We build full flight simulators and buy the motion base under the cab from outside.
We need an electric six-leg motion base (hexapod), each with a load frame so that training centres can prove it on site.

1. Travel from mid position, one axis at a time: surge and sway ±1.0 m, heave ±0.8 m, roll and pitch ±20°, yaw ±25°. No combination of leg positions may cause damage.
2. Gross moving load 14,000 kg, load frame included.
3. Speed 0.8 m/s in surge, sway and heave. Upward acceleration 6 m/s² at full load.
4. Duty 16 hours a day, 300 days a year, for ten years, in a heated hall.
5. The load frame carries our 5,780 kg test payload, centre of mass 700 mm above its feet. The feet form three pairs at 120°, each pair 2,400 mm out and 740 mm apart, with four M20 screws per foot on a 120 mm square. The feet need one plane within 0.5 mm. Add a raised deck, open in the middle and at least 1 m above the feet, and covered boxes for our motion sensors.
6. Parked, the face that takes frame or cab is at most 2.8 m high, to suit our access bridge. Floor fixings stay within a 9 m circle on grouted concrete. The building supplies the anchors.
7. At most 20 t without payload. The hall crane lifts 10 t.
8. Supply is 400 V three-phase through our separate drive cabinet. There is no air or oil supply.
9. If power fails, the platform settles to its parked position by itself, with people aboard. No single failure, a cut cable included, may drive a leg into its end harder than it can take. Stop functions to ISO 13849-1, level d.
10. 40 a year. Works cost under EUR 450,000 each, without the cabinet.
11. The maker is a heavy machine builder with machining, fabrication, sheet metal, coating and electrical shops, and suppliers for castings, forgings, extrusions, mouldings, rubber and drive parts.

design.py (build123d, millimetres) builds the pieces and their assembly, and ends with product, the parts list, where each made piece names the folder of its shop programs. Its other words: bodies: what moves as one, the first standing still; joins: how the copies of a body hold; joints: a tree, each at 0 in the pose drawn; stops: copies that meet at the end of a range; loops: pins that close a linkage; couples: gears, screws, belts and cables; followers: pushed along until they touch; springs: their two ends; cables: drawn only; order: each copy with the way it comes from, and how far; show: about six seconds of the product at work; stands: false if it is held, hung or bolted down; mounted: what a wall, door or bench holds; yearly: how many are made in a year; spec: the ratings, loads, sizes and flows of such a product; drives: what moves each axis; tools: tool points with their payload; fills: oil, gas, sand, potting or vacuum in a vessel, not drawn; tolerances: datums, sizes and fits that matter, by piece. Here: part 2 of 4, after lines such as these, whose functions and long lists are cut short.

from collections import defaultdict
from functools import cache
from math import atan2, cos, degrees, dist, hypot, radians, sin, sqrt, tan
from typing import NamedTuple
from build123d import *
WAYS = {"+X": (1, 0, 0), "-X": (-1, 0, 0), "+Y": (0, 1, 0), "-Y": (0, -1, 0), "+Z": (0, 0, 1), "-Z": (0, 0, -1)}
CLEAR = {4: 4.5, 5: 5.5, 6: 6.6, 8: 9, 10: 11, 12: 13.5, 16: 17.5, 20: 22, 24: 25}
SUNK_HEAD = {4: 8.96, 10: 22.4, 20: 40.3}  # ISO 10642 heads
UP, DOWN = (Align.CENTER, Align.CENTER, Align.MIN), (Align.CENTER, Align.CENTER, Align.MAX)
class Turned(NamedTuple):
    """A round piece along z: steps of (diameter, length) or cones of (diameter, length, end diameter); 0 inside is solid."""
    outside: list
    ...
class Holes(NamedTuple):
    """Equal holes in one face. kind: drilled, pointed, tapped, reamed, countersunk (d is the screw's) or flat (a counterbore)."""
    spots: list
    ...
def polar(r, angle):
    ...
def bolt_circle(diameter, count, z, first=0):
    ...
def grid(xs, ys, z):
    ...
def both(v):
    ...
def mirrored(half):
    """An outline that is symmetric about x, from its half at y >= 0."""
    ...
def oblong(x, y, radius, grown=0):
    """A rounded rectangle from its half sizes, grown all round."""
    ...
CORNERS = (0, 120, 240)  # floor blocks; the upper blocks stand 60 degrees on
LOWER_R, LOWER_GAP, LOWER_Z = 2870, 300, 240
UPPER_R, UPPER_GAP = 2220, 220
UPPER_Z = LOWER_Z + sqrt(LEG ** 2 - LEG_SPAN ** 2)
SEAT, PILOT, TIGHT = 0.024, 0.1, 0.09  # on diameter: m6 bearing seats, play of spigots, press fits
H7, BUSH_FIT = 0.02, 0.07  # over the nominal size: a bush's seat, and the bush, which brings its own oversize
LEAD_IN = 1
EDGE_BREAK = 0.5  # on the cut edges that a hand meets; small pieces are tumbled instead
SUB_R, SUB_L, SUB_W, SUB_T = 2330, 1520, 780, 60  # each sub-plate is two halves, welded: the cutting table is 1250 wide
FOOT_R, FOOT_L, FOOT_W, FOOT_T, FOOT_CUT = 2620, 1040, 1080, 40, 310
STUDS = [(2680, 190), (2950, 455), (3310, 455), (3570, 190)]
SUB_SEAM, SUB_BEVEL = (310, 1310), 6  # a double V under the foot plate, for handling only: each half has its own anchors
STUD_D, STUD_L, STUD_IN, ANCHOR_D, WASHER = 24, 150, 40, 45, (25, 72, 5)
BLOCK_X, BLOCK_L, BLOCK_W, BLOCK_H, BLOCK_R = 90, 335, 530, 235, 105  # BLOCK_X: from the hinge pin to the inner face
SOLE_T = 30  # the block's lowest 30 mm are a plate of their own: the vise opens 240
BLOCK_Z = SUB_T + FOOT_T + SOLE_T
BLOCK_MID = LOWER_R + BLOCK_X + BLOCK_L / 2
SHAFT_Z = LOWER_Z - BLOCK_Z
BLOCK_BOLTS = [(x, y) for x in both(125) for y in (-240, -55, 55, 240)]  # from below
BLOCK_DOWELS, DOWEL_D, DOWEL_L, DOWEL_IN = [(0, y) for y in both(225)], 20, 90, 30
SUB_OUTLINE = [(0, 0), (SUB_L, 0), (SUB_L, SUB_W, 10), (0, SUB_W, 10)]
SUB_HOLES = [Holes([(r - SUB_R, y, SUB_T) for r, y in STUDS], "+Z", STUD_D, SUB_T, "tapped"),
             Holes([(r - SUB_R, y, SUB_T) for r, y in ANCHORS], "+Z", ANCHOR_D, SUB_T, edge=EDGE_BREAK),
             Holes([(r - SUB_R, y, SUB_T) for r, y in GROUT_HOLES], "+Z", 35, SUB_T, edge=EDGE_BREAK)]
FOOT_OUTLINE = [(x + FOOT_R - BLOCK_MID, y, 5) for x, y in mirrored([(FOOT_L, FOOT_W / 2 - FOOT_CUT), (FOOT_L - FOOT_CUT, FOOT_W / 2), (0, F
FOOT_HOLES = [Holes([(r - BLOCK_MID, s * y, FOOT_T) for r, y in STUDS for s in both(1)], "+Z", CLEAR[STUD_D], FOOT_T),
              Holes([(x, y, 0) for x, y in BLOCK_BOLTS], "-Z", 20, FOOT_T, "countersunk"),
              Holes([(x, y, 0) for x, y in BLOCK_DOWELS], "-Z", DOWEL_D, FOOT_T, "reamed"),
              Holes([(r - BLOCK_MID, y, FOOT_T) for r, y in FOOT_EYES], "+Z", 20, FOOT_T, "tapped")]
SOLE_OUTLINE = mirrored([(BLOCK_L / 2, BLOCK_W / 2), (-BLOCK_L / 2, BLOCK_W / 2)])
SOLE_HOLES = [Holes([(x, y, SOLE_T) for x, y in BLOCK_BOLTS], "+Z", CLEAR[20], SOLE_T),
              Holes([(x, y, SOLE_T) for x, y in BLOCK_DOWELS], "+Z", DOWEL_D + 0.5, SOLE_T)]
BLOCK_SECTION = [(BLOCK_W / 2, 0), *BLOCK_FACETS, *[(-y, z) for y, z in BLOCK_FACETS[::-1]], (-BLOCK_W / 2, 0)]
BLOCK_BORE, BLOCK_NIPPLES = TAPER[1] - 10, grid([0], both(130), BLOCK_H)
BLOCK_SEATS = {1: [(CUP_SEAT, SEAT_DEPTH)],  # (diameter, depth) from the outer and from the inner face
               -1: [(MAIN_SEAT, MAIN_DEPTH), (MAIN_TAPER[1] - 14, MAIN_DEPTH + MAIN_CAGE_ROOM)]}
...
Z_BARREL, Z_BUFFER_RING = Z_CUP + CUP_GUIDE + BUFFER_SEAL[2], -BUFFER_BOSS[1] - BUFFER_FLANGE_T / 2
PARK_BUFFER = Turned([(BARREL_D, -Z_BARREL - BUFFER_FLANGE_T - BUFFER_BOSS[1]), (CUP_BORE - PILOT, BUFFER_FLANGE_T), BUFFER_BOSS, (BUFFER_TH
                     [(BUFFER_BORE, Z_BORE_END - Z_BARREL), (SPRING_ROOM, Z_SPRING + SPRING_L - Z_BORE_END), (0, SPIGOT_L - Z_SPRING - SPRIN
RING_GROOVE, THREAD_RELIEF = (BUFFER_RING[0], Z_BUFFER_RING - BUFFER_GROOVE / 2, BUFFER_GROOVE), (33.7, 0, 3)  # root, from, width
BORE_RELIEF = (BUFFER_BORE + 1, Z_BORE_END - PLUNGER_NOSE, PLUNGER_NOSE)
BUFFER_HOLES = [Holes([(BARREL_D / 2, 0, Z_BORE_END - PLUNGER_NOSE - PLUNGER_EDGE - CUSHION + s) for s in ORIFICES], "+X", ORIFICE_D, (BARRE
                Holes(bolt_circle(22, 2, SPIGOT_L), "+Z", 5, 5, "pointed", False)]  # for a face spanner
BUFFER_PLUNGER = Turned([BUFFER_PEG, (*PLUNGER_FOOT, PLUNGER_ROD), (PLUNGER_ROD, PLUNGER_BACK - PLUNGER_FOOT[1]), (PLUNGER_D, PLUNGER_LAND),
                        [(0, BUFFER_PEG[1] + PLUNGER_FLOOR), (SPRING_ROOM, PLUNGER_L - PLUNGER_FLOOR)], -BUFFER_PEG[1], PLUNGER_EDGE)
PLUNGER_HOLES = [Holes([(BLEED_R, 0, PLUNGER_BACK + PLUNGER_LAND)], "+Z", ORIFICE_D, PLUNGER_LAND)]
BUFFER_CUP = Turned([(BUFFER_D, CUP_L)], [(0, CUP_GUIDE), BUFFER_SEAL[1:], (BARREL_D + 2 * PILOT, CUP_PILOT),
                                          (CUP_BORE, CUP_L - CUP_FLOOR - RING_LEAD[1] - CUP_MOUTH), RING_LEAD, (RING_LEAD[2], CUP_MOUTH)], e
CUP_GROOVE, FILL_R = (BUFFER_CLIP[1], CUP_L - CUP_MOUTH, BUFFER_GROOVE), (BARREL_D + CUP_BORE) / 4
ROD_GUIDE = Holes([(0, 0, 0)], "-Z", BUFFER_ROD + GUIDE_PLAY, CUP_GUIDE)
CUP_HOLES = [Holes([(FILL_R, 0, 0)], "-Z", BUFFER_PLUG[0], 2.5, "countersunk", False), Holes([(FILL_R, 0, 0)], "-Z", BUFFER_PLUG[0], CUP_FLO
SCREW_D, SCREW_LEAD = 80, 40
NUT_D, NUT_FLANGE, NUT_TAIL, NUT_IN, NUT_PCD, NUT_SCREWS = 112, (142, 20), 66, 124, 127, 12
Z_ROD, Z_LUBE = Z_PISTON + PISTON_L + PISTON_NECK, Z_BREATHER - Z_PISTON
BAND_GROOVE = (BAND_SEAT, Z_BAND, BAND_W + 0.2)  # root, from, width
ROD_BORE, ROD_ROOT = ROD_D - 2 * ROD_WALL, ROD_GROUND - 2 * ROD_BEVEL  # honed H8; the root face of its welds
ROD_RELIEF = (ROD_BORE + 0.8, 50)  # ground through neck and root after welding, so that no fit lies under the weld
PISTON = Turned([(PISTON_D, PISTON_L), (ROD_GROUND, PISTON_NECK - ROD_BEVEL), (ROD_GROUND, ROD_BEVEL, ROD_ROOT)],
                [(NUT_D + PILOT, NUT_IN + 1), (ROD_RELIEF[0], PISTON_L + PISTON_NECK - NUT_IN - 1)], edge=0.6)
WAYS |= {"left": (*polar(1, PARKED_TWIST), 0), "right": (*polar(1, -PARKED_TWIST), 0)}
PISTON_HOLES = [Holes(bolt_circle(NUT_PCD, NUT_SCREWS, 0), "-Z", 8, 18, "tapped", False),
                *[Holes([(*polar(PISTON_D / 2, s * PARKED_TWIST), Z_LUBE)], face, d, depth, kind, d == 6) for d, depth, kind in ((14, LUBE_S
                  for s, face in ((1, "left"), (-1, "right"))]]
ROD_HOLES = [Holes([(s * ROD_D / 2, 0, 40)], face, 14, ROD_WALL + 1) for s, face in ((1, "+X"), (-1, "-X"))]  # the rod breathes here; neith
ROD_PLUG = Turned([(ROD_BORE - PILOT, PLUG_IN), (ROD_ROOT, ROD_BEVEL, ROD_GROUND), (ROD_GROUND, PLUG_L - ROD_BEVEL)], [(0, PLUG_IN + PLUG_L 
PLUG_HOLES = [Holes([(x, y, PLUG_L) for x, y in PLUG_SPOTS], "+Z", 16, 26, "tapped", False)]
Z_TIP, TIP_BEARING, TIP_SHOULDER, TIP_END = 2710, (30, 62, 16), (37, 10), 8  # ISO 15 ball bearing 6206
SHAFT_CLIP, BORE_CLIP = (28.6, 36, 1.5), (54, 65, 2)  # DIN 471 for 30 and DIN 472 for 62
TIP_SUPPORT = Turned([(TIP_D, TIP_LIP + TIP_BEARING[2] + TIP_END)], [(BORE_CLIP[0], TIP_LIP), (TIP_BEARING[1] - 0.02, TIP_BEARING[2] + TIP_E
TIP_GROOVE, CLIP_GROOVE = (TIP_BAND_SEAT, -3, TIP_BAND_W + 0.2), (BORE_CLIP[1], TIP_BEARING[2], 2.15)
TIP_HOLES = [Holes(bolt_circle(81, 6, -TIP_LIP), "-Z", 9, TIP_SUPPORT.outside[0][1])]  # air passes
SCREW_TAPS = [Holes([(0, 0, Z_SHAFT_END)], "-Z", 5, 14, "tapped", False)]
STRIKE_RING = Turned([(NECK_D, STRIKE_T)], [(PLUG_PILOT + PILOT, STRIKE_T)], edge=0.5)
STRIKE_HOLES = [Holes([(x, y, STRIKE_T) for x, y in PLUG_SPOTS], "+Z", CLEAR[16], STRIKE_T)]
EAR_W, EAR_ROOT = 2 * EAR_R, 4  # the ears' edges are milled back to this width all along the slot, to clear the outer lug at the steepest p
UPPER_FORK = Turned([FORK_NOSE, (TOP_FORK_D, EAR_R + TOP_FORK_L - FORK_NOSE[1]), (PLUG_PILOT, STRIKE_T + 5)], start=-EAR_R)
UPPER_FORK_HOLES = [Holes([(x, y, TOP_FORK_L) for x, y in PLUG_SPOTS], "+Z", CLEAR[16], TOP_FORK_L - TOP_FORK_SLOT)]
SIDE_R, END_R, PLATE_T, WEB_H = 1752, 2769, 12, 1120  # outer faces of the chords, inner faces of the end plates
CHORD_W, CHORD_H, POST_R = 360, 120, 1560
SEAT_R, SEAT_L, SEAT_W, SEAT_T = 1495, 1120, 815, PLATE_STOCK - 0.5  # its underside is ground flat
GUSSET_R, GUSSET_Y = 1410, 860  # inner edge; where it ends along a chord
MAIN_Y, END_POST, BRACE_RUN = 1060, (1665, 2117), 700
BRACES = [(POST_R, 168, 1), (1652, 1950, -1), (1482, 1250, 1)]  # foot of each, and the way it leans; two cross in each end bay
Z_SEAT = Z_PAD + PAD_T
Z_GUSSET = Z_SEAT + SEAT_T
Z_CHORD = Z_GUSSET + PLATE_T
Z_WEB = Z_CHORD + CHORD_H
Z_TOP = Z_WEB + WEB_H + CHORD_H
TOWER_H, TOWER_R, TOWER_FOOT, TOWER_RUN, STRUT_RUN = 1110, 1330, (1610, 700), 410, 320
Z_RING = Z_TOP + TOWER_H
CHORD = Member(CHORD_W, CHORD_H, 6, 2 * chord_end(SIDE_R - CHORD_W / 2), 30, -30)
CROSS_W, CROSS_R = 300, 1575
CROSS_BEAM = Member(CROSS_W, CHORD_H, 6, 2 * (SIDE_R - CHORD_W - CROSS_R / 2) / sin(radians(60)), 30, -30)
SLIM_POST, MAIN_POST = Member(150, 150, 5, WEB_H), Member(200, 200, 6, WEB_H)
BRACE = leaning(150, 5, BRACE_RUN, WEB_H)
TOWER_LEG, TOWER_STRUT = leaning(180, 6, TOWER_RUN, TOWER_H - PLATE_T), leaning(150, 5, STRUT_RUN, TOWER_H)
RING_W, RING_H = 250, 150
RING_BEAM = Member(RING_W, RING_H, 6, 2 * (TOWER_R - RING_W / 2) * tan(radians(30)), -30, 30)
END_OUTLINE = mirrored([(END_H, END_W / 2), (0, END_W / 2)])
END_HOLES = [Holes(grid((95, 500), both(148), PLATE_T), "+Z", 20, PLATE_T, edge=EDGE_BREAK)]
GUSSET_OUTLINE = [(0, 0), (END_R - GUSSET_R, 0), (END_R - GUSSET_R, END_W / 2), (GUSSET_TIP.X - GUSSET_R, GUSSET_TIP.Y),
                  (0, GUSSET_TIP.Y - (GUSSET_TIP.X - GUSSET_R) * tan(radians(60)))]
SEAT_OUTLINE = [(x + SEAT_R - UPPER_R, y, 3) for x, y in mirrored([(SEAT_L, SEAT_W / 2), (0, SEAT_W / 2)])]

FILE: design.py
SEAT_HOLES = [Holes([(x, y, 0) for x, y in PAD_BOLTS], "-Z", 20, 38, "tapped", False), Holes([(x, y, 0) for x, y in PAD_DOWELS], "-Z", DOWEL_D, 25, "reamed", False),
              Holes([(r - UPPER_R, s * y, 0) for r, y in ((1855, 345), (1785, 310)) for s in both(1)], "-Z", 20, 36, "tapped", False)]
GUSSET_HOLES = [Holes([(r - GUSSET_R, y, PLATE_T) for r, y in ((1920, 485), (2290, 485), (2635, 300))], "+Z", 14, PLATE_T, edge=EDGE_BREAK)]
# The payload is bolted to six pads over the upper chords' ends. They are drilled from one template after welding, and each gets a chock milled to its surveyed height
LOAD_PAD_AT, LOAD_PAD_STOCK, LOAD_PAD_OUTLINE, CHOCK_STOCK, CHOCK_T = (2400, 370), 40, oblong(100, 100, 10), 30, 25
LOAD_PAD_T, LOAD_BOLTS, CHOCK_SCREWS = LOAD_PAD_STOCK - 0.5, [(x, y) for x in both(60) for y in both(60)], [(x, 0) for x in both(30)]
LOAD_PAD_HOLES = [Holes([(x, y, LOAD_PAD_T) for x, y in spots], "+Z", d, depth, "tapped", False) for spots, d, depth in ((LOAD_BOLTS, 20, 26), (CHOCK_SCREWS, 10, 22))]
CHOCK_HOLES = [Holes([(x, y, CHOCK_T) for x, y in LOAD_BOLTS], "+Z", CLEAR[20], CHOCK_T), Holes([(x, y, CHOCK_T) for x, y in CHOCK_SCREWS], "+Z", 10, CHOCK_T, "countersunk")]
DECK_R, DECK_HOLE, DECK_T = TOWER_R - 20, 100, 20
DECK_OUTLINE = mirrored([(DECK_R, DECK_R * tan(radians(30))), (DECK_HOLE, DECK_HOLE * tan(radians(30)))])
TRIM_Y, TRIM_T, EYE_AT, EYE_T = -425, 40, (1620, -1215), 40
TRIM_OUTLINE = mirrored([(300, 160, 5), (0, 160, 5)])
EYE_OUTLINE = mirrored([(260, 38, 10), (95, 38, 20), (12, 120), (0, 120)])  # it stands in its sling's plane: 60 MPa with the slings at 60 degrees
EYE_HOLES = [Holes(grid((130, 220), [0], EYE_T), "+Z", 35, EYE_T)]
SENSOR_R, HOOD, SENSOR_BOX, SHEET_T, BEND_R = 1562, (336, 105), (331.6, 230), 2, 2  # trays: across, deep; the instruments in them are left out
HOOD_SCREWS, BOX_OVERLAP, CONDUIT_D, CONDUIT_WALL, CONDUIT_DROP = [(x, y) for x in both(120) for y in both(120)], 30, 25, 2, 30
CHORD_HOLES = [Holes([(SENSOR_R - SIDE_R + CHORD_W / 2 + x, -CHORD_H / 2, CHORD.length / 2 + y) for x, y in HOOD_SCREWS], "-Y", 6, CHORD.wall, "tapped"),
               Holes([(CHORD_W / 2, 10, CHORD.length / 2 + y) for y in both(1860)], "+X", 14, CHORD.wall)]  # vents
CONDUIT_L = SEAT_R + SENSOR_R - HOOD[0] / 2 + 20


# ================================================================ Features that many pieces share
def chain(steps, start):
    points, z = [], start
    for d, length, *end in steps:
        for point in ((d / 2, z), ((end[0] if end else d) / 2, z + length)):
            if not points or hypot(point[0] - points[-1][0], point[1] - points[-1][1]) > 1e-6:
                points.append(point)
        z += length
    return points


def corners(piece):
    """The half section of a turned piece as (r, z), up the outside and down the inside, square outer corners chamfered."""
    outer = chain(piece.outside, piece.start)
    points = outer + chain(piece.inside or [(0, outer[-1][1] - piece.start)], piece.start)[::-1]
    out = []
    for k, point in enumerate(points):
        before, here, after = (Vector(p) for p in (points[k - 1], point, points[(k + 1) % len(points)]))
        a, b = here - before, after - here
        if piece.edge and point[0] > 0 and a.normalized().cross(b.normalized()).Z > 0.99:
            size = min(piece.edge, a.length / 2.5, b.length / 2.5)
            out += [tuple(here - a.normalized() * size)[:2], tuple(here + b.normalized() * size)[:2]]
        else:
            out.append(point)
    return out


def outline(points, plane=Plane.XY):
    """A sketch through (x, y) corners; a third number rounds that corner."""
    with BuildSketch(plane, mode=Mode.PRIVATE) as sketch:
        flat = [p[:2] for p in points]
        clockwise = sum(a[0] * b[1] - a[1] * b[0] for a, b in zip(flat, flat[1:] + flat[:1])) < 0
        Polygon(*(flat[::-1] if clockwise else flat), align=None)
        for x, y, *radius in points:
            if radius:
                fillet(sketch.vertices().sort_by_distance((x, y, 0))[0], radius[0])
    return sketch.sketch


def half_section(piece):
    return outline([next((root for root in piece.roots if dist(root[:2], point) < 1e-6), point) for point in corners(piece)], Plane.XZ)


def drill(groups):
    """Sinks groups of holes into the piece that is being built."""
    for holes in groups:
        with Locations(*[Plane(spot, z_dir=WAYS[holes.face]).location for spot in holes.spots]):
            Cylinder(holes.drill / 2, holes.drill_depth, align=DOWN, mode=Mode.SUBTRACT)
            if holes.kind == "tapped":
                Cylinder(holes.d / 2, holes.depth, align=DOWN, mode=Mode.SUBTRACT)
            if holes.kind == "pointed":
                with Locations((0, 0, -holes.depth)):
                    Cone(0, holes.d / 2, 0.3 * holes.d, align=DOWN, mode=Mode.SUBTRACT)
            if holes.kind == "countersunk":
                head = SUNK_HEAD[holes.d] / 2 + 0.2
                Cone(holes.drill / 2, head, head - holes.drill / 2, align=DOWN, mode=Mode.SUBTRACT)
            if holes.edge:
                with Locations(Pos(), Pos(0, 0, -holes.depth) * Rot(180, 0, 0)):
                    Cone(holes.d / 2, holes.d / 2 + holes.edge, holes.edge, align=DOWN, mode=Mode.SUBTRACT)


def turned(piece, holes=(), grooves=()):
    with BuildPart() as part:
        revolve(half_section(piece), Axis.Z)
        for root, z, width in grooves:
            revolve(outline([(root / 2, z), (root, z), (root, z + width), (root / 2, z + width)], Plane.XZ), Axis.Z, mode=Mode.SUBTRACT)
        drill(holes)
    return part.part


def plate(points, thickness, holes=(), edge=0):
    with BuildPart() as part:
        extrude(outline(points), thickness)
        if edge:
            chamfer(part.edges().filter_by(Plane.XY), edge)
        drill(holes)
    return part.part


def member(size, holes=()):
    with BuildPart() as part:
        with BuildSketch(Plane.XY.offset(-size.w)):
            RectangleRounded(size.w, size.h, 2 * size.wall)
            RectangleRounded(size.w - 2 * size.wall, size.h - 2 * size.wall, size.wall, mode=Mode.SUBTRACT)
        extrude(amount=size.length + 2 * size.w)
        for z, mitre, keep in ((0, size.start, Keep.TOP), (size.length, size.end, Keep.BOTTOM)):
            split(bisect_by=Plane((0, 0, z), z_dir=(-sin(radians(mitre)), 0, cos(radians(mitre)))), keep=keep)
        drill(holes)
    return part.part


def pipe(d, bore, length):
    with BuildPart() as part:
        with BuildSketch():
            Circle(d / 2)
            Circle(bore / 2, mode=Mode.SUBTRACT)
        extrude(amount=length)
    return part.part


def stepped_bores(x, way, spots, steps):
    """Seats of the swivel bearings, entered at x: steps of (diameter, depth). What is pressed in, the first step and all but the last, has a lead-in."""
    with Locations(*[Plane((x, y, z), z_dir=(way, 0, 0)).location for y, z in spots]):
        for d, depth in steps:
            Cylinder(d / 2, depth, align=DOWN, mode=Mode.SUBTRACT)
        for (d, _), (_, mouth) in zip(steps[:-1] or steps, [(0, 0), *steps]):
            with Locations((0, 0, -mouth)):
                Cone(d / 2, d / 2 + LEAD_IN, LEAD_IN, align=DOWN, mode=Mode.SUBTRACT)


def cross_bore(d, width, lead):
    """A bore along y through the origin, with a lead-in at each end."""
    Cylinder(d / 2, 2 * width, rotation=(90, 0, 0), mode=Mode.SUBTRACT)
    with Locations(*[Plane((0, s * width / 2, 0), z_dir=(0, s, 0)).location for s in both(1)]):
        Cone(d / 2, d / 2 + lead, lead, align=DOWN, mode=Mode.SUBTRACT)


# ================================================================ Floor pieces
def make_sub_plate():
    with BuildPart() as part:
        extrude(outline(SUB_OUTLINE), SUB_T)
        chamfer(part.edges().filter_by(Plane.XY), EDGE_BREAK)
        with BuildSketch(Plane.YZ.offset(SUB_SEAM[0])):
            with Locations((0, 0), (0, SUB_T)):
                RegularPolygon(SUB_BEVEL, 4)
        extrude(amount=SUB_SEAM[1] - SUB_SEAM[0], mode=Mode.SUBTRACT)
        drill(SUB_HOLES)
    return part.part


def make_foot_plate():
    return plate(FOOT_OUTLINE, FOOT_T, FOOT_HOLES, EDGE_BREAK)


def make_sole_plate():
    return plate(SOLE_OUTLINE, SOLE_T, SOLE_HOLES)


def make_floor_block():
    with BuildPart() as part:
        extrude(outline(BLOCK_SECTION, Plane.YZ), BLOCK_L / 2, both=True)
        chamfer(part.edges().filter_by(Plane.YZ).filter_by_position(Axis.Z, 1, BLOCK_H + 1), EDGE_BREAK)  # the seam on the sole plate stays closed
        for way in both(1):
            stepped_bores(way * BLOCK_L / 2, way, [(y, SHAFT_Z) for y in both(LOWER_GAP / 2)], BLOCK_SEATS[way])
        with Locations(*[(0, y, SHAFT_Z) for y in both(LOWER_GAP / 2)]):
            Cylinder(BLOCK_BORE / 2, BLOCK_L, rotation=(0, 90, 0), mode=Mode.SUBTRACT)
        drill(BLOCK_HOLES)
    return part.part


# ================================================================ Joint pieces
def swivel_shaft(size, flat, holes):
    with BuildPart() as part:
        revolve(half_section(size), Axis.Z)
        with Locations(*[(0, y, sum(flat) / 2) for y in both(EYE_W)]):
            Box(2 * EYE_D, EYE_W, flat[1] - flat[0], mode=Mode.SUBTRACT)
        cross_bore(EYE_BORE, EYE_W, EYE_LEAD)
        drill(holes)
    return part.part


def make_lower_shaft():
    return swivel_shaft(LOWER_SHAFT, LOWER_FLAT, LOWER_SHAFT_HOLES)


def make_upper_shaft():
    return swivel_shaft(UPPER_SHAFT, UPPER_FLAT, UPPER_SHAFT_HOLES)


def make_shaft_spacer():
    return turned(SHAFT_SPACER)


def make_shaft_plate():
    return turned(SHAFT_PLATE, SHAFT_PLATE_HOLES)


def make_shaft_cap():
    return turned(CAP, CAP_HOLES)


def make_hinge_pin():
    with BuildPart() as part:
        revolve(half_section(PIN), Axis.Z)
        z0, z1 = PIN_SLOT
        extrude(outline([(KEEPER_IN, z0, 0.5), (PIN_D, z0), (PIN_D, z1), (KEEPER_IN, z1, 0.5)], Plane.YZ), PIN_D, both=True, mode=Mode.SUBTRACT)
        drill(PIN_HOLES)
    return part.part


def make_keeper():
    return plate(KEEPER_OUTLINE, KEEPER_T, KEEPER_HOLES)


def make_thrust_washer():
    return turned(THRUST_WASHER)


def ear_outline(d):
    """An ear as seen along its pin: round at the tip, widening to the bar."""
    reach, slope = hypot(d / 2, EAR_TAPER), degrees(atan2(EAR_TAPER, d / 2))
    touch = slope - degrees(atan2(sqrt(reach ** 2 - EAR_R ** 2), EAR_R))
    return (d / 2, EAR_TAPER), polar(EAR_R, touch)


def fork(size, d, slot, holes):
    (x0, z0), (x1, z1) = ear_outline(d)
    with BuildPart() as part:
        revolve(half_section(size), Axis.Z)
        extrude(outline([(-SLOT_W / 2, -d), (SLOT_W / 2, -d), (SLOT_W / 2, slot, 12), (-SLOT_W / 2, slot, 12)], Plane.YZ), d, both=True, mode=Mode.SUBTRACT)
        with Locations(*[(0, y, EAR_FLAT) for y in both(FLATS / 2 + 15)]):
            Box(d, 30, d, align=DOWN, mode=Mode.SUBTRACT)
        with BuildSketch(Plane.XZ):
            with BuildLine():
                Polyline((-x1, z1), (-x0, z0), (-d, z0), (-d, -d), (d, -d), (d, z0), (x0, z0), (x1, z1))
                ThreePointArc((x1, z1), (0, -EAR_R), (-x1, z1))
            make_face()
        extrude(amount=d, both=True, mode=Mode.SUBTRACT)
        for y in both(SLOT_W / 2):  # lead-in round the inner edge of each ear
            with BuildLine(Plane.XZ.offset(y)) as rim:
                Line((x0, z0), (x1, z1))
                ThreePointArc((x1, z1), (0, -EAR_R), (-x1, z1))
                Line((-x1, z1), (-x0, z0))
            with BuildSketch(Plane((x0, -y, z0), x_dir=(0, 1, 0), z_dir=(x1 - x0, 0, z1 - z0))):
                RegularPolygon(EAR_LEAD, 4)
            sweep(path=rim.line, mode=Mode.SUBTRACT)
        cross_bore(PIN_D + 0.02, FLATS, LEAD_IN)
        drill(holes + KEEPER_TAPS)
    return part.part

def make_lower_fork():
    with BuildPart() as part:
        add(fork(LOWER_FORK, FORK_D, FORK_SLOT, LOWER_FORK_HOLES))
        split(bisect_by=Plane.YZ.offset(SOCKET_FLAT), keep=Keep.BOTTOM)
    return part.part


def make_upper_fork():
    edge = [(EAR_W / 2, -EAR_R), (TOP_FORK_D, -EAR_R), (TOP_FORK_D, TOP_FORK_SLOT), (EAR_W / 2, TOP_FORK_SLOT, EAR_ROOT)]
    with BuildPart() as part:
        add(fork(UPPER_FORK, TOP_FORK_D, TOP_FORK_SLOT, UPPER_FORK_HOLES))
        for side in both(1):
            extrude(outline([(side * x, *rest) for x, *rest in edge], Plane.XZ), TOP_FORK_D, both=True, mode=Mode.SUBTRACT)
    return part.part


def lug_section(drop, radius):
    side = [(LUG_W / 2, -drop, radius), *LUG_BLEND]
    return side + [(-y, *rest) for y, *rest in side[::-1]]


def make_upper_block():
    with BuildPart() as part:
        for end, section in ((OUTER_LUG[1], lug_section(OUTER_DROP, OUTER_ROUND)), (INNER_LUG[1], lug_section(INNER_DROP, INNER_ROUND))):
            extrude(outline(section, Plane.YZ), end)
        chamfer(part.faces().sort_by(Axis.X)[0].edges(), EDGE_BREAK)
        arch = [(INNER_LUG[0], ARCH_TOP, ARCH_R), (INNER_LUG[0], -2 * OUTER_DROP), (OUTER_LUG[0], -2 * OUTER_DROP), (OUTER_LUG[0], ARCH_TOP, ARCH_R)]
        extrude(outline(arch, Plane.XZ), LUG_W, both=True, mode=Mode.SUBTRACT)
        for way, end in ((1, OUTER_LUG[1]), (-1, INNER_LUG[1])):
            stepped_bores(end, way, [(y, 0) for y in both(UPPER_GAP / 2)], LUG_SEATS[way])
        drill(LUG_HOLES)
    return part.part


def make_yoke_plate():
    return plate(YOKE_OUTLINE, YOKE_T, YOKE_HOLES, EDGE_BREAK)


def make_lug_cover():
    return plate(COVER_OUTLINE, COVER_T, COVER_HOLES, EDGE_BREAK)


def make_upper_pad():
    return plate(PAD_OUTLINE, PAD_T, PAD_HOLES, EDGE_BREAK)


# ================================================================ Motor pieces
def fin_outline():
    """The extrusion's outside: four flats, and between them fins and two wide ribs for the tie rods."""
    tip, root = FIN_D / 2, FIN_D / 2 - FIN_DEPTH
    flat, half = degrees(atan2(sqrt(tip ** 2 - FLAT_R ** 2), FLAT_R)), degrees(FIN_GAP / 2 / tip)
    quarter = [(tip, flat)]
    for a in FIN_GAPS:
        if a - quarter[-1][1] > 8:
            quarter.append((tip, (a - half + quarter[-1][1]) / 2))
        quarter += [(tip, a - half), (root, a - half), (root, a + half), (tip, a + half)]
    return [polar(r, a + q) for q in (0, 90, 180, 270) for r, a in quarter + [(tip, 90 - flat)]]


def housing_half(holes):
    with BuildPart() as part:
        extrude(outline(fin_outline()), HALF_L)
        mouth = STATOR_SEAT + 2 * LEAD_IN
        revolve(plain([(mouth, LEAD_IN, STATOR_SEAT), (STATOR_SEAT, HALF_L - 2 * LEAD_IN), (STATOR_SEAT, LEAD_IN, mouth)]), Axis.Z, mode=Mode.SUBTRACT)
        with Locations(*TIE_SPOTS):
            Cylinder(CLEAR[12] / 2, HALF_L, align=UP, mode=Mode.SUBTRACT)
        drill(holes)
    return part.part


def make_motor_housing():
    return housing_half(HOUSING_HOLES)


def make_rear_housing():
    return housing_half(REAR_HOUSING_HOLES)


def make_rear_flange():
    return turned(REAR_FLANGE, REAR_HOLES)


def make_front_flange():
    return turned(FRONT_FLANGE, FRONT_HOLES)


def make_bearing_cover():
    return turned(BEARING_COVER, grooves=[COVER_GROOVE])


def make_rotor_hub():
    with BuildPart() as part:
        revolve(half_section(ROTOR_HUB), Axis.Z)
        Box(KEYWAY[1], KEYWAY[0], HUB_L, align=(Align.MIN, Align.CENTER, Align.MIN), mode=Mode.SUBTRACT)
    return part.part


def make_terminal_box():
    with BuildPart() as part:
        extrude(outline(LID_OUTLINE), BOX_H)
        extrude(outline(oblong(*ISLAND, GASKET_W)), GASKET_IN, mode=Mode.SUBTRACT)
        extrude(outline(oblong(*ISLAND)), GASKET_IN)
        extrude(outline(oblong(*POCKET), Plane.XY.offset(BOX_FLOOR)), BOX_H, mode=Mode.SUBTRACT)
        extrude(outline(oblong(*POCKET, GASKET_W), Plane.XY.offset(BOX_H - GASKET_IN)), GASKET_IN, mode=Mode.SUBTRACT)
        drill(BOX_HOLES + BOX_PORTS)
    return part.part


def make_box_lid():
    return plate(LID_OUTLINE, LID_T, [Holes([(x, y, LID_T) for x, y in LID_SCREWS], "+Z", CLEAR[5], LID_T)])


def gasket(outer, window):
    with BuildPart() as part:
        extrude(outline(outer), GASKET_T)
        extrude(outline(window), GASKET_T, mode=Mode.SUBTRACT)
    return part.part


def make_lid_gasket():
    return gasket(*LID_GASKET)


def make_base_gasket():
    return gasket(*BASE_GASKET)


def make_thermistor_board():
    return plate(mirrored([(x, BOARD_W / 2) for x in both(BOARD_L / 2)]), BOARD_T, [Holes(grid([0], BOARD_SCREWS, BOARD_T), "+Z", BOARD_HOLE, BOARD_T)])


# ================================================================ Tube, collar and rod
def make_tube_foot():
    return turned(TUBE_FOOT, TUBE_FOOT_HOLES + VENT_HOLES)


def make_outer_tube():
    d, length = TUBE_END[0], TUBE_END[1] + 1
    return turned(Turned([(TUBE_D, TUBE_L - length), (d, length)], [(TUBE_BORE, TUBE_L)], edge=0), TUBE_HOLES)


def make_head_ring():
    return turned(HEAD_RING, HEAD_HOLES)


def make_collar_ring():
    return turned(COLLAR_RING, COLLAR_HOLES)


def make_guide_sleeve():
    return turned(GUIDE_SLEEVE, [*SLEEVE_HOLES, SLEEVE_NOTCHES])


def make_park_buffer():
    """The buffer's barrel and head, which hang by their threaded spigot from z = 0."""
    root, z, width = BORE_RELIEF
    with BuildPart() as part:
        add(turned(PARK_BUFFER, BUFFER_HOLES, [RING_GROOVE, THREAD_RELIEF]))
        revolve(plain([(root, width)], start=z), Axis.Z, mode=Mode.SUBTRACT)
        with Locations((BARREL_D / 2, 0, Z_BARREL)):
            Box(BUFFER_BORE / 2, *BUFFER_PORT, align=UP, mode=Mode.SUBTRACT)
    return part.part


def make_buffer_plunger():
    return turned(BUFFER_PLUNGER, PLUNGER_HOLES)


def make_buffer_cup():
    root, z, width = CUP_GROOVE
    with BuildPart() as part:
        add(turned(BUFFER_CUP, [ROD_GUIDE, *CUP_HOLES]))
        revolve(plain([(root, width)], start=z), Axis.Z, mode=Mode.SUBTRACT)
    return part.part


def make_buffer_spring():
    """A compression spring, drawn as the tube that its coils fill when parked"""
    return pipe(SPRING_D, SPRING_D - 2 * SPRING_WIRE, SPRING_L)


def make_collar_post():
    return turned(POST, POST_HOLES)


def make_piston():
    return turned(PISTON, PISTON_HOLES, [BAND_GROOVE])


def make_rod():
    return turned(Turned([(ROD_GROUND, ROD_L)], [ROD_RELIEF, (ROD_BORE, ROD_L - ROD_RELIEF[1])], edge=0), ROD_HOLES)


def make_rod_plug():
    return turned(ROD_PLUG, PLUG_HOLES)


def make_tip_support():
    root, z, width = CLIP_GROOVE
    with BuildPart() as part:
        add(turned(TIP_SUPPORT, TIP_HOLES, [TIP_GROOVE]))
        revolve(plain([(root, width)], start=z), Axis.Z, mode=Mode.SUBTRACT)
    return part.part


def make_strike_ring():
    return turned(STRIKE_RING, STRIKE_HOLES)


def make_stop_plate():
    return turned(STOP_PLATE, STOP_HOLES)


# ================================================================ Test frame
def make_lower_chord():
    return member(CHORD, CHORD_HOLES)


def make_upper_chord():
    return member(CHORD)


def make_cross_beam():
    return member(CROSS_BEAM)


def make_slim_post():
    return member(SLIM_POST)


def make_main_post():
    return member(MAIN_POST)


def make_brace():
    return member(BRACE)


def make_tower_leg():
    return member(TOWER_LEG)


def make_tower_strut():
    return member(TOWER_STRUT)


def make_ring_beam():
    return member(RING_BEAM)


def make_end_plate():
    return plate(END_OUTLINE, PLATE_T, END_HOLES, EDGE_BREAK)


def make_gusset():
    return plate(GUSSET_OUTLINE, PLATE_T, GUSSET_HOLES, EDGE_BREAK)


def make_seat_plate():
    return plate(SEAT_OUTLINE, SEAT_T, SEAT_HOLES, EDGE_BREAK)


def make_load_pad():
    return plate(LOAD_PAD_OUTLINE, LOAD_PAD_T, LOAD_PAD_HOLES)


def make_load_chock():
    return plate(LOAD_PAD_OUTLINE, CHOCK_T, CHOCK_HOLES)


def make_deck_plate():
    return plate(DECK_OUTLINE, DECK_T, edge=EDGE_BREAK)


def make_trim_plate():
    return plate(TRIM_OUTLINE, TRIM_T, edge=EDGE_BREAK)


def make_lifting_eye():
    return plate(EYE_OUTLINE, EYE_T, EYE_HOLES)


def tray(across, deep, holes):
    """Sheet with four sides folded up; its underside lies on z = 0."""
    outer, flat = BEND_R + SHEET_T, across - 2 * (BEND_R + SHEET_T)
    edge, inner = across / 2, across / 2 - SHEET_T
    with BuildPart() as part:
        for plane in (Plane.XZ, Plane.YZ):
            extrude(outline([(-edge, deep), (-edge, 0, outer), (edge, 0, outer), (edge, deep), (inner, deep), (inner, SHEET_T, BEND_R), (-inner, SHEET_T, BEND_R), (-inner, deep)], plane), flat / 2, both=True)
        with BuildPart(mode=Mode.INTERSECT) as skin:  # edge break round the rim
            Box(across, across, deep, align=UP)
            chamfer(skin.edges().group_by(Axis.Z)[-1], EDGE_BREAK)
        with BuildSketch():  # and along the four open corners
            RegularPolygon(across - outer - EDGE_BREAK, 4)
        extrude(amount=deep, mode=Mode.INTERSECT)
        drill(holes)
    return part.part


def side_holes(across, z, d):
    return [Holes([(x, s * across / 2, z) for x in both(120)], face, d, SHEET_T) for s, face in ((1, "+Y"), (-1, "-Y"))]


HOOD_HOLES = [Holes([(x, y, SHEET_T) for x, y in HOOD_SCREWS], "+Z", CLEAR[6], SHEET_T), *side_holes(HOOD[0], HOOD[1] - BOX_OVERLAP / 2, CLEAR[5]),
              Holes([(-HOOD[0] / 2, 0, CONDUIT_DROP)], "-X", CONDUIT_D + 2, SHEET_T)]
SENSOR_BOX_HOLES = side_holes(SENSOR_BOX[0], SENSOR_BOX[1] - BOX_OVERLAP / 2, 3.7)


def make_sensor_hood():
    return tray(*HOOD, HOOD_HOLES)


def make_sensor_box():
    return tray(*SENSOR_BOX, SENSOR_BOX_HOLES)


def make_conduit():
    return pipe(CONDUIT_D, CONDUIT_D - 2 * CONDUIT_WALL, CONDUIT_L)


# ================================================================ Bought parts
HEADS = {3: (5.5, 2.5), 4: (7, 3), 5: (8.5, 4), 6: (10, 5), 8: (13, 6), 10: (16, 8), 12: (18, 10), 16: (24, 14)}  # ISO 4762: across, key

SUNK_KEYS, NUTS = {4: 2.5, 10: 6, 20: 12}, {12: (18, 10.8), 24: (36, 21.5)}


def hexagon(across, z, height, mode=Mode.ADD):
    extrude(outline([polar(across / sqrt(3), 60 * k) for k in range(6)], Plane.XY.offset(z)), height, mode=mode)


def plain(outside, inside=(), start=0):
    """The half section of a bought round part, without chamfers."""
    outer = chain(outside, start)
    return outline(outer + chain(inside or [(0, outer[-1][1] - start)], start)[::-1], Plane.XZ)


def round_part(outside, inside=(), start=0):
    with BuildPart() as part:
        revolve(plain(outside, inside, start), Axis.Z)
    return part.part


def ring(bore, d, width):
    return round_part([(d, width)], [(bore, width)])


@cache
def cap_screw(d, length):
    with BuildPart() as part:
        revolve(plain([(d, length), (HEADS[d][0], d)], start=-length), Axis.Z)
        hexagon(HEADS[d][1], 0.45 * d, d, Mode.SUBTRACT)
    return part.part


@cache
def sunk_screw(d, length):
    cone = (SUNK_HEAD[d] - d) / 2
    with BuildPart() as part:
        revolve(plain([(d, length - cone), (d, cone, SUNK_HEAD[d])], start=-length), Axis.Z)
        hexagon(SUNK_KEYS[d], -0.44 * d, d, Mode.SUBTRACT)
    return part.part


def hex_nut(d, across, height):
    with BuildPart() as part:
        hexagon(across, 0, height)
        Cylinder(d / 2, height, align=UP, mode=Mode.SUBTRACT)
    return part.part


def locknut(d, outside, width):
    with BuildPart() as part:
        revolve(plain([(outside, width)], [(d, width)]), Axis.Z)
        with PolarLocations(outside / 2, 4):
            Box(7, 8, width, align=UP, mode=Mode.SUBTRACT)
    return part.part


def taper_ring(size, cup, outer):
    """Cup or cone of a tapered roller bearing; the cone's big face is at the top. Rollers and cage are drawn as part of the cone"""
    bore, d, width = size
    small, big = d - 22, d - 11
    if outer:
        return round_part([(d, cup)], [(small + 0.1, cup, big + 0.1)])
    return round_part([(small, cup, big), (big, width - cup)], [(bore, width - 2), (bore, 2, bore + 4)])


def ball_ring(size, outer, inset=0):
    """A ring of a ball bearing or of a matched pair, set back by inset at both faces; balls or rollers are drawn as one rib on the inner ring"""
    bore, d, width = size
    mid, side, gap = (bore + d) / 2, width / 4, 0.1 * outer
    land = (mid - 6 + gap, side - gap / 2 - inset)
    track = [land, (mid + 6 + gap, 2 * side + gap), land]
    return round_part([(d, width)], track) if outer else round_part(track, [(bore, width - 2 * inset)], inset)


def bush(bore, d, width):
    return ring(bore, d + BUSH_FIT, width)


def make_stator():
    with BuildPart() as part:
        coil, bore = (STATOR_D - 12, END_WINDING), (STATOR_BORE + 8, END_WINDING)
        revolve(plain([coil, (STATOR_D, STACK_L), coil], [bore, (STATOR_BORE, STACK_L), bore], -END_WINDING), Axis.Z)
        with Locations((-STATOR_D / 2, 0, 0)):
            Box(2 * STATOR_SLOT[1], STATOR_SLOT[0], STATOR_SLOT[2], align=UP, mode=Mode.SUBTRACT)
    return part.part


def key(width, height, length):
    with BuildPart() as part:
        with BuildSketch(Plane.YZ):
            SlotOverall(length, width, rotation=90)
        extrude(amount=height)
    return part.part


KEY_SEAT, ENCODER_KEY_SEAT = Pos(HUB_BORE / 2 + KEY_OUT - KEY[1], 0, Z_HUB + HUB_L / 2), Pos(ENCODER_SHAFT / 2 + ENCODER_KEY_OUT - ENCODER_KEY[1], 0, Z_ENCODER_KEY)


def make_ball_screw():
    """Screw with its ends machined by its maker; the ball track and the threads' undercuts aren't drawn"""
    clip, seats = Z_TIP + TIP_BEARING[2], [KEY_SEAT * key(*KEY), ENCODER_KEY_SEAT * key(*ENCODER_KEY)]
    stations = [(ENCODER_SHAFT - 0.02, Z_SHAFT_END), (TAIL[0] + SEAT, Z_TAIL - 2), (HUB_NUT[0], HUB_THREAD[0]), (HUB_BORE, HUB_THREAD[1]),
                (THRUST[0], THRUST_THREAD[0]), (THRUST[0] + SEAT, THRUST_THREAD[1]), (85, Z_SHIM - CUP_OVERHANG), (SCREW_SEAL[0], Z_SHIM + 10), (SCREW_D, Z_SHIM + 35),
                (TIP_SHOULDER[0], Z_TIP - TIP_SHOULDER[1]), (TIP_BEARING[0] + 0.01, Z_TIP), (SHAFT_CLIP[0], clip), (TIP_BEARING[0] - 0.1, clip + SHAFT_CLIP[2] + 0.1), (0, clip + TIP_END)]
    with BuildPart() as part:
        revolve(plain([(d, after - z) for (d, z), (_, after) in zip(stations, stations[1:])], start=stations[0][1]), Axis.Z)
        add(seats, mode=Mode.SUBTRACT)
        drill(SCREW_TAPS)
    return part.part


def make_ball_nut():
    with BuildPart() as part:
        revolve(plain([(NUT_D - 4, NUT_TAIL), NUT_FLANGE, (NUT_D, NUT_IN)], [(SCREW_D + 0.1, NUT_TAIL + NUT_FLANGE[1] + NUT_IN)], -NUT_TAIL - NUT_FLANGE[1]), Axis.Z)
        revolve(plain([(NUT_D + 2, 6)], [(NUT_D - 3, 6)], Z_LUBE - 3), Axis.Z, mode=Mode.SUBTRACT)
        drill([Holes(bolt_circle(NUT_PCD, NUT_SCREWS, 0), "+Z", CLEAR[8], NUT_FLANGE[1]), Holes([(NUT_D / 2, 0, Z_LUBE)], "+X", 4, (NUT_D - SCREW_D) / 2 + 1)])
    return part.part


def split_ring(bore, d, width, gap):
    """A guide band, a slit sleeve, or a circlip without its lugs"""
    with BuildPart() as part:
        revolve(plain([(d, width)], [(bore, width)]), Axis.Z)
        Box(d, gap, width, align=(Align.MIN, Align.CENTER, Align.MIN), mode=Mode.SUBTRACT)
    return part.part


def make_post_bush():
    (bore, d, length), lip = POST_BUSH, POST_BUSH_LIP[1]
    return round_part([POST_BUSH_LIP, (d + 0.05, length - lip)], [(bore, length)], -lip)


def make_encoder():
    """Its spring ring hangs on the body by two tabs, and stands on two feet square to them."""
    (bore, d, leaf), (foot, high), feet = TETHER, TETHER_FOOT, bolt_circle(ENCODER_PCD, 2, 0, 90)
    with BuildPart() as part:
        revolve(plain([(ENCODER_D, ENCODER_L - 2)], [(11, 4), (24.1, ENCODER_L - 6)], -ENCODER_L), Axis.Z)
        revolve(plain([(d, leaf)], [(bore, leaf)], -high), Axis.Z)
        with Locations(*bolt_circle(bore, 2, -high)):
            Box(foot, foot, leaf, align=UP)
        with Locations(*feet):
            Cylinder(foot / 2, high, align=DOWN)
        drill([Holes(feet, "+Z", CLEAR[4], high), Holes([(ENCODER_D / 2, 0, Z_SOCKET - Z_REAR - ENCODER_RECESS)], "+X", *LEAD_PLUG)])
    return part.part


def make_encoder_hub():
    length = ENCODER_L - 5
    with BuildPart() as part:
        revolve(plain([(24, length)], [(11, length - ENCODER_WEB - ENCODER_BORE), (CLEAR[5], ENCODER_WEB), (ENCODER_SHAFT, ENCODER_BORE)], -length), Axis.Z)
        Box(ENCODER_SHAFT / 2 + ENCODER_KEY_OUT + 0.3, ENCODER_KEY[0] + 0.02, ENCODER_BORE, align=(Align.MIN, Align.CENTER, Align.MAX), mode=Mode.SUBTRACT)
    return part.part


SOCKET_AXIS = 28


def make_socket():
    """Angled M23 receptacle on a square flange; it faces +y."""
    with BuildPart() as part:
        revolve(plain([(SOCKET_HOLE - 0.3, 4), (26, 16)], start=-4), Axis.Z)
        Box(*SOCKET_FLANGE, align=UP)
        with Locations((0, 0, SOCKET_AXIS)):
            Box(26, 30, 26)
        with Locations(Plane((0, 15, SOCKET_AXIS), z_dir=(0, 1, 0)).location):
            Cylinder(11.5, 22, align=UP)
        Cylinder(6, 46, mode=Mode.SUBTRACT)
        drill([Holes(SOCKET_SCREWS, "-Z", 3.4, SOCKET_FLANGE[2])])
    return part.part


def make_lead_clip():
    """It sits on the tube, whose axis runs along x, and its lead snaps in from above."""
    long, _, high = CLIP_SIZE
    with BuildPart() as part:
        with Locations((0, 0, -1)):
            Box(*CLIP_SIZE, align=UP)
        for d, z in ((TUBE_D + 0.04, -TUBE_D / 2), (SWITCH_LEAD + 0.1, high / 2)):
            with Locations((0, 0, z)):
                Cylinder(d / 2, long, rotation=(0, 90, 0), mode=Mode.SUBTRACT)
        with Locations((0, 0, high / 2)):
            Box(long, SWITCH_LEAD - 0.6, high, align=UP, mode=Mode.SUBTRACT)
    return part.part


def socket_plug(d, length, across):
    """A headless plug or set screw under z = 0."""
    with BuildPart() as part:
        Cylinder(d / 2, length, align=DOWN)
        hexagon(across, -length / 2, length, Mode.SUBTRACT)
    return part.part


def make_terminal_block():
    with BuildPart() as part:
        Box(40, 108, TERMINAL_T, align=UP)
        with GridLocations(0, TERMINAL_PITCH, 1, 3):
            Cylinder(4, 42, align=UP)
            Cylinder(8, 24, align=UP)
        drill([Holes(grid([0], TERMINAL_SCREWS, TERMINAL_T), "+Z", CLEAR[5], TERMINAL_T)])
    return part.part


def fitting(thread, length, across, height, top, bore=0):
    """A screwed fitting: its thread below z = 0, a hexagon, and a round top of (diameter, height)."""
    with BuildPart() as part:
        Cylinder(thread / 2, length, align=DOWN)
        hexagon(across, 0, height)
        with Locations((0, 0, height)):
            Cylinder(top[0] / 2, top[1], align=UP)
        if bore:
            Cylinder(bore / 2, 200, mode=Mode.SUBTRACT)
    return part.part


def make_port_plug():
    with BuildPart() as part:
        revolve(plain([(16, 7), (26, 4)], start=-7), Axis.Z)
        hexagon(8, -2, 6, Mode.SUBTRACT)
    return part.part


def o_ring(bore, cord):
    with BuildPart() as part:
        Torus((bore + cord) / 2, cord / 2)
    return part.part


def make_standoff():
    with BuildPart() as part:
        hexagon(5.5, 0, STANDOFF)
        Cylinder(1.5, 6, align=DOWN)
        drill([Holes([(0, 0, STANDOFF)], "+Z", 3, 6.5)])
    return part.part


# ================================================================ Where each copy stands
PLACES = defaultdict(list)  # piece: [(unit, body, place)]


def fit(unit, body, frame, table):
    for piece, spots in table.items():
        PLACES[piece] += [(unit, body, frame * spot) for spot in (spots if isinstance(spots, list) else [spots])]


def copies(piece, shape):
    return [place * shape for _, _, place in PLACES[piece]]


def at(z):
    return Pos(0, 0, z)


def under(z):
    return Pos(0, 0, z) * Rot(180, 0, 0)


def facing(spot, face):
    return Plane(tuple(spot), z_dir=WAYS[face]).location


def above(spots, z):
    return [Pos(x, y, z) for x, y, *_ in spots]


def below(spots, z):
    return [Pos(x, y, z) * Rot(180, 0, 0) for x, y, *_ in spots]


def along(origin, z_dir, x_dir):
    return Plane(tuple(origin), x_dir=tuple(x_dir), z_dir=tuple(z_dir)).location


def on_tube(face, z):
    """A place on the tube's outside, its x toward the motor."""
    return along(Vector(WAYS[face]) * (TUBE_D / 2) + Vector(0, 0, z), WAYS[face], (0, 0, -1))


class Leg(NamedTuple):
    lower: Vector  # middle of the lower hinge pin
    upper: Vector
    way: Vector
    lower_swivel: Vector
    upper_swivel: Vector
    lower_pin: Vector
    upper_pin: Vector
    hand: int
    corner: int  # which floor block
    top: int  # which upper block

    @property
    def cylinder(self):
        return along(self.lower, self.way, self.lower_pin.cross(self.way))

    @property
    def rod(self):
        return along(self.lower, self.way, self.upper_pin.cross(self.way))


def leg(corner, hand):
    low, high = CORNERS[corner], CORNERS[corner] + 60 * hand
    lower = Vector(LOWER_R, hand * LOWER_GAP / 2, LOWER_Z).rotate(Axis.Z, low)
    upper = Vector(UPPER_R, -hand * UPPER_GAP / 2, UPPER_Z).rotate(Axis.Z, high)
    way, first, second = (upper - lower).normalized(), Vector(polar(1, low)), Vector(polar(1, high))
    return Leg(lower, upper, way, first, second, way.cross(first).normalized(), way.cross(second).normalized(), hand, corner, (corner + (hand - 1) // 2) % 3)


LEGS = dict(enumerate((leg(corner, hand) for corner in range(3) for hand in (1, -1)), 1))

for n, angle in enumerate(CORNERS):
    floor, top, side = f"floor block {n + 1}", f"upper block {n + 1}", Rot(0, 0, angle)
    studs = [(r, s * y) for r, y in STUDS for s in both(1)]
    fit(floor, "base", side, {
        "Sub-plate": [Pos(SUB_R, 0, 0), Pos(SUB_R, 0, SUB_T) * Rot(180, 0, 0)],
        "Floor stud": above(studs, SUB_T - STUD_IN + STUD_L),
        "Floor washer": above(studs, SUB_T + FOOT_T),
        "Floor nut": above(studs, SUB_T + FOOT_T + WASHER[2])})
    fit(floor, "base", side * Pos(BLOCK_MID, 0, 0), {
        "Foot plate": at(SUB_T), "Sole plate": at(SUB_T + FOOT_T), "Floor block": at(BLOCK_Z),
        "Block screw": below(BLOCK_BOLTS, SUB_T + 0.2), "Block dowel": above(BLOCK_DOWELS, BLOCK_Z + DOWEL_IN - DOWEL_L),
        "Block nipple": above(BLOCK_NIPPLES, BLOCK_Z + BLOCK_H - NIPPLE_SINK)})
    fit(top, "platform", Rot(0, 0, angle + 60) * Pos(UPPER_R, 0, UPPER_Z), {
        "Upper block": Pos(), "Yoke plate": at(LUG_TOP), "Upper pad": at(LUG_TOP + YOKE_T), "Seat plate": at(Z_SEAT - UPPER_Z),
        "Lug cover": along((OUTER_LUG[1], 0, 0), (1, 0, 0), (0, 0, 1)),
        "Cover screw": [facing((OUTER_LUG[1] + COVER_T - 0.2, 0, z), "+X") for z in COVER_SCREWS],
        "Lug screw": above(YOKE_HOLES[0].spots, LUG_TOP + YOKE_T - 0.2), "Lug dowel": above(YOKE_HOLES[1].spots, LUG_TOP - 20),
        "Yoke screw": below(YOKE_BOLTS, LUG_TOP), "Pad screw": below(PAD_BOLTS, LUG_TOP + YOKE_T + 0.2),
        "Pad dowel": above(PAD_DOWELS, LUG_TOP + YOKE_T + (PAD_T - PAD_DOWEL_L) / 2),
        "Grease nipple": [facing(spot, holes.face) for holes in LUG_HOLES if holes.d == 6 for spot in holes.spots]})
    chords = [along((SIDE_R - CHORD_W / 2, CHORD.length / 2, z + CHORD_H / 2), (0, -1, 0), (1, 0, 0)) for z in (Z_CHORD, Z_WEB + WEB_H)]
    fit(f"truss {n + 1}", "platform", side, {
        "Lower chord": chords[0], "Upper chord": chords[1],
        "Slim post": [Pos(POST_R, 0, Z_WEB), *[Pos(END_POST[0], y, Z_WEB) for y in both(END_POST[1])]],
        "Main post": [Pos(POST_R, y, Z_WEB) for y in both(MAIN_Y)],
        "Brace": [along((r, s * y, Z_WEB), (0, s * lean * BRACE_RUN, WEB_H), (0, s * lean * WEB_H, -BRACE_RUN)) for r, y, lean in BRACES for s in both(1)],
        "Lifting eye": along((*EYE_AT, Z_TOP + PLATE_T), (EYE_AT[1], -EYE_AT[0], 0), (0, 0, 1)) * at(-EYE_T / 2),
        "Tower strut": along((POST_R - 20, 0, Z_TOP), (-STRUT_RUN, 0, TOWER_H), (-TOWER_H, 0, -STRUT_RUN))})
    seam = Z_CHORD - HOOD[1] + BOX_OVERLAP / 2
    fit(f"sensor box {n + 1}", "platform", side * Pos(SENSOR_R, 0, 0), {
        "Sensor hood": under(Z_CHORD), "Sensor box": at(Z_CHORD - HOOD[1] + BOX_OVERLAP - SENSOR_BOX[1]), "Hood screw": below(HOOD_SCREWS, Z_CHORD - SHEET_T),
        "Sheet screw": [facing((x, y, seam), holes.face) for holes in side_holes(HOOD[0], 0, 0) for x, y, _ in holes.spots]})
    pads = [Pos(LOAD_PAD_AT[0], y, Z_TOP + PLATE_T) for y in both(LOAD_PAD_AT[1])]
    fit(f"corner {n + 1}", "platform", Rot(0, 0, angle + 60), {
        "End plate": along((END_R, 0, Z_GUSSET), (1, 0, 0), (0, 0, 1)),
        "Gusset": [place for z in (Z_GUSSET, Z_TOP) for place in (Pos(GUSSET_R, 0, z), Pos(GUSSET_R, 0, z + PLATE_T) * Rot(180, 0, 0))],
        "Cross beam": [along((CROSS_R, CROSS_BEAM.length / 2, z + CHORD_H / 2), (0, -1, 0), (1, 0, 0)) for z in (Z_CHORD, Z_WEB + WEB_H)],
        "Slim post": Pos(CROSS_R + 40, 0, Z_WEB), "Load pad": pads, "Load chock": [pad * at(LOAD_PAD_T) for pad in pads],
        "Chock screw": [pad * screw for pad in pads for screw in above(CHOCK_SCREWS, LOAD_PAD_T + CHOCK_T - 0.2)],
        "Tower leg": [along((TOWER_FOOT[0], y, Z_TOP + PLATE_T), (-TOWER_RUN, 0, TOWER_H - PLATE_T), (PLATE_T - TOWER_H, 0, -TOWER_RUN)) for y in both(TOWER_FOOT[1])]})

fit("tower", "platform", Pos(), {
    "Ring beam": [Rot(0, 0, a) * along((TOWER_R - RING_W / 2, RING_BEAM.length / 2, Z_RING + RING_H / 2), (0, -1, 0), (1, 0, 0)) for a in range(0, 360, 60)],
    "Deck plate": [Rot(0, 0, a) * at(Z_RING + RING_H) for a in range(0, 360, 60)],
    "Trim plate": Rot(0, 0, CORNERS[2]) * along((TOWER_R, TRIM_Y, Z_RING + 20), (1, 0, 0), (0, 0, 1)),
    "Conduit": Rot(0, 0, 60) * facing((SEAT_R, 0, Z_CHORD - CONDUIT_DROP), "-X")})
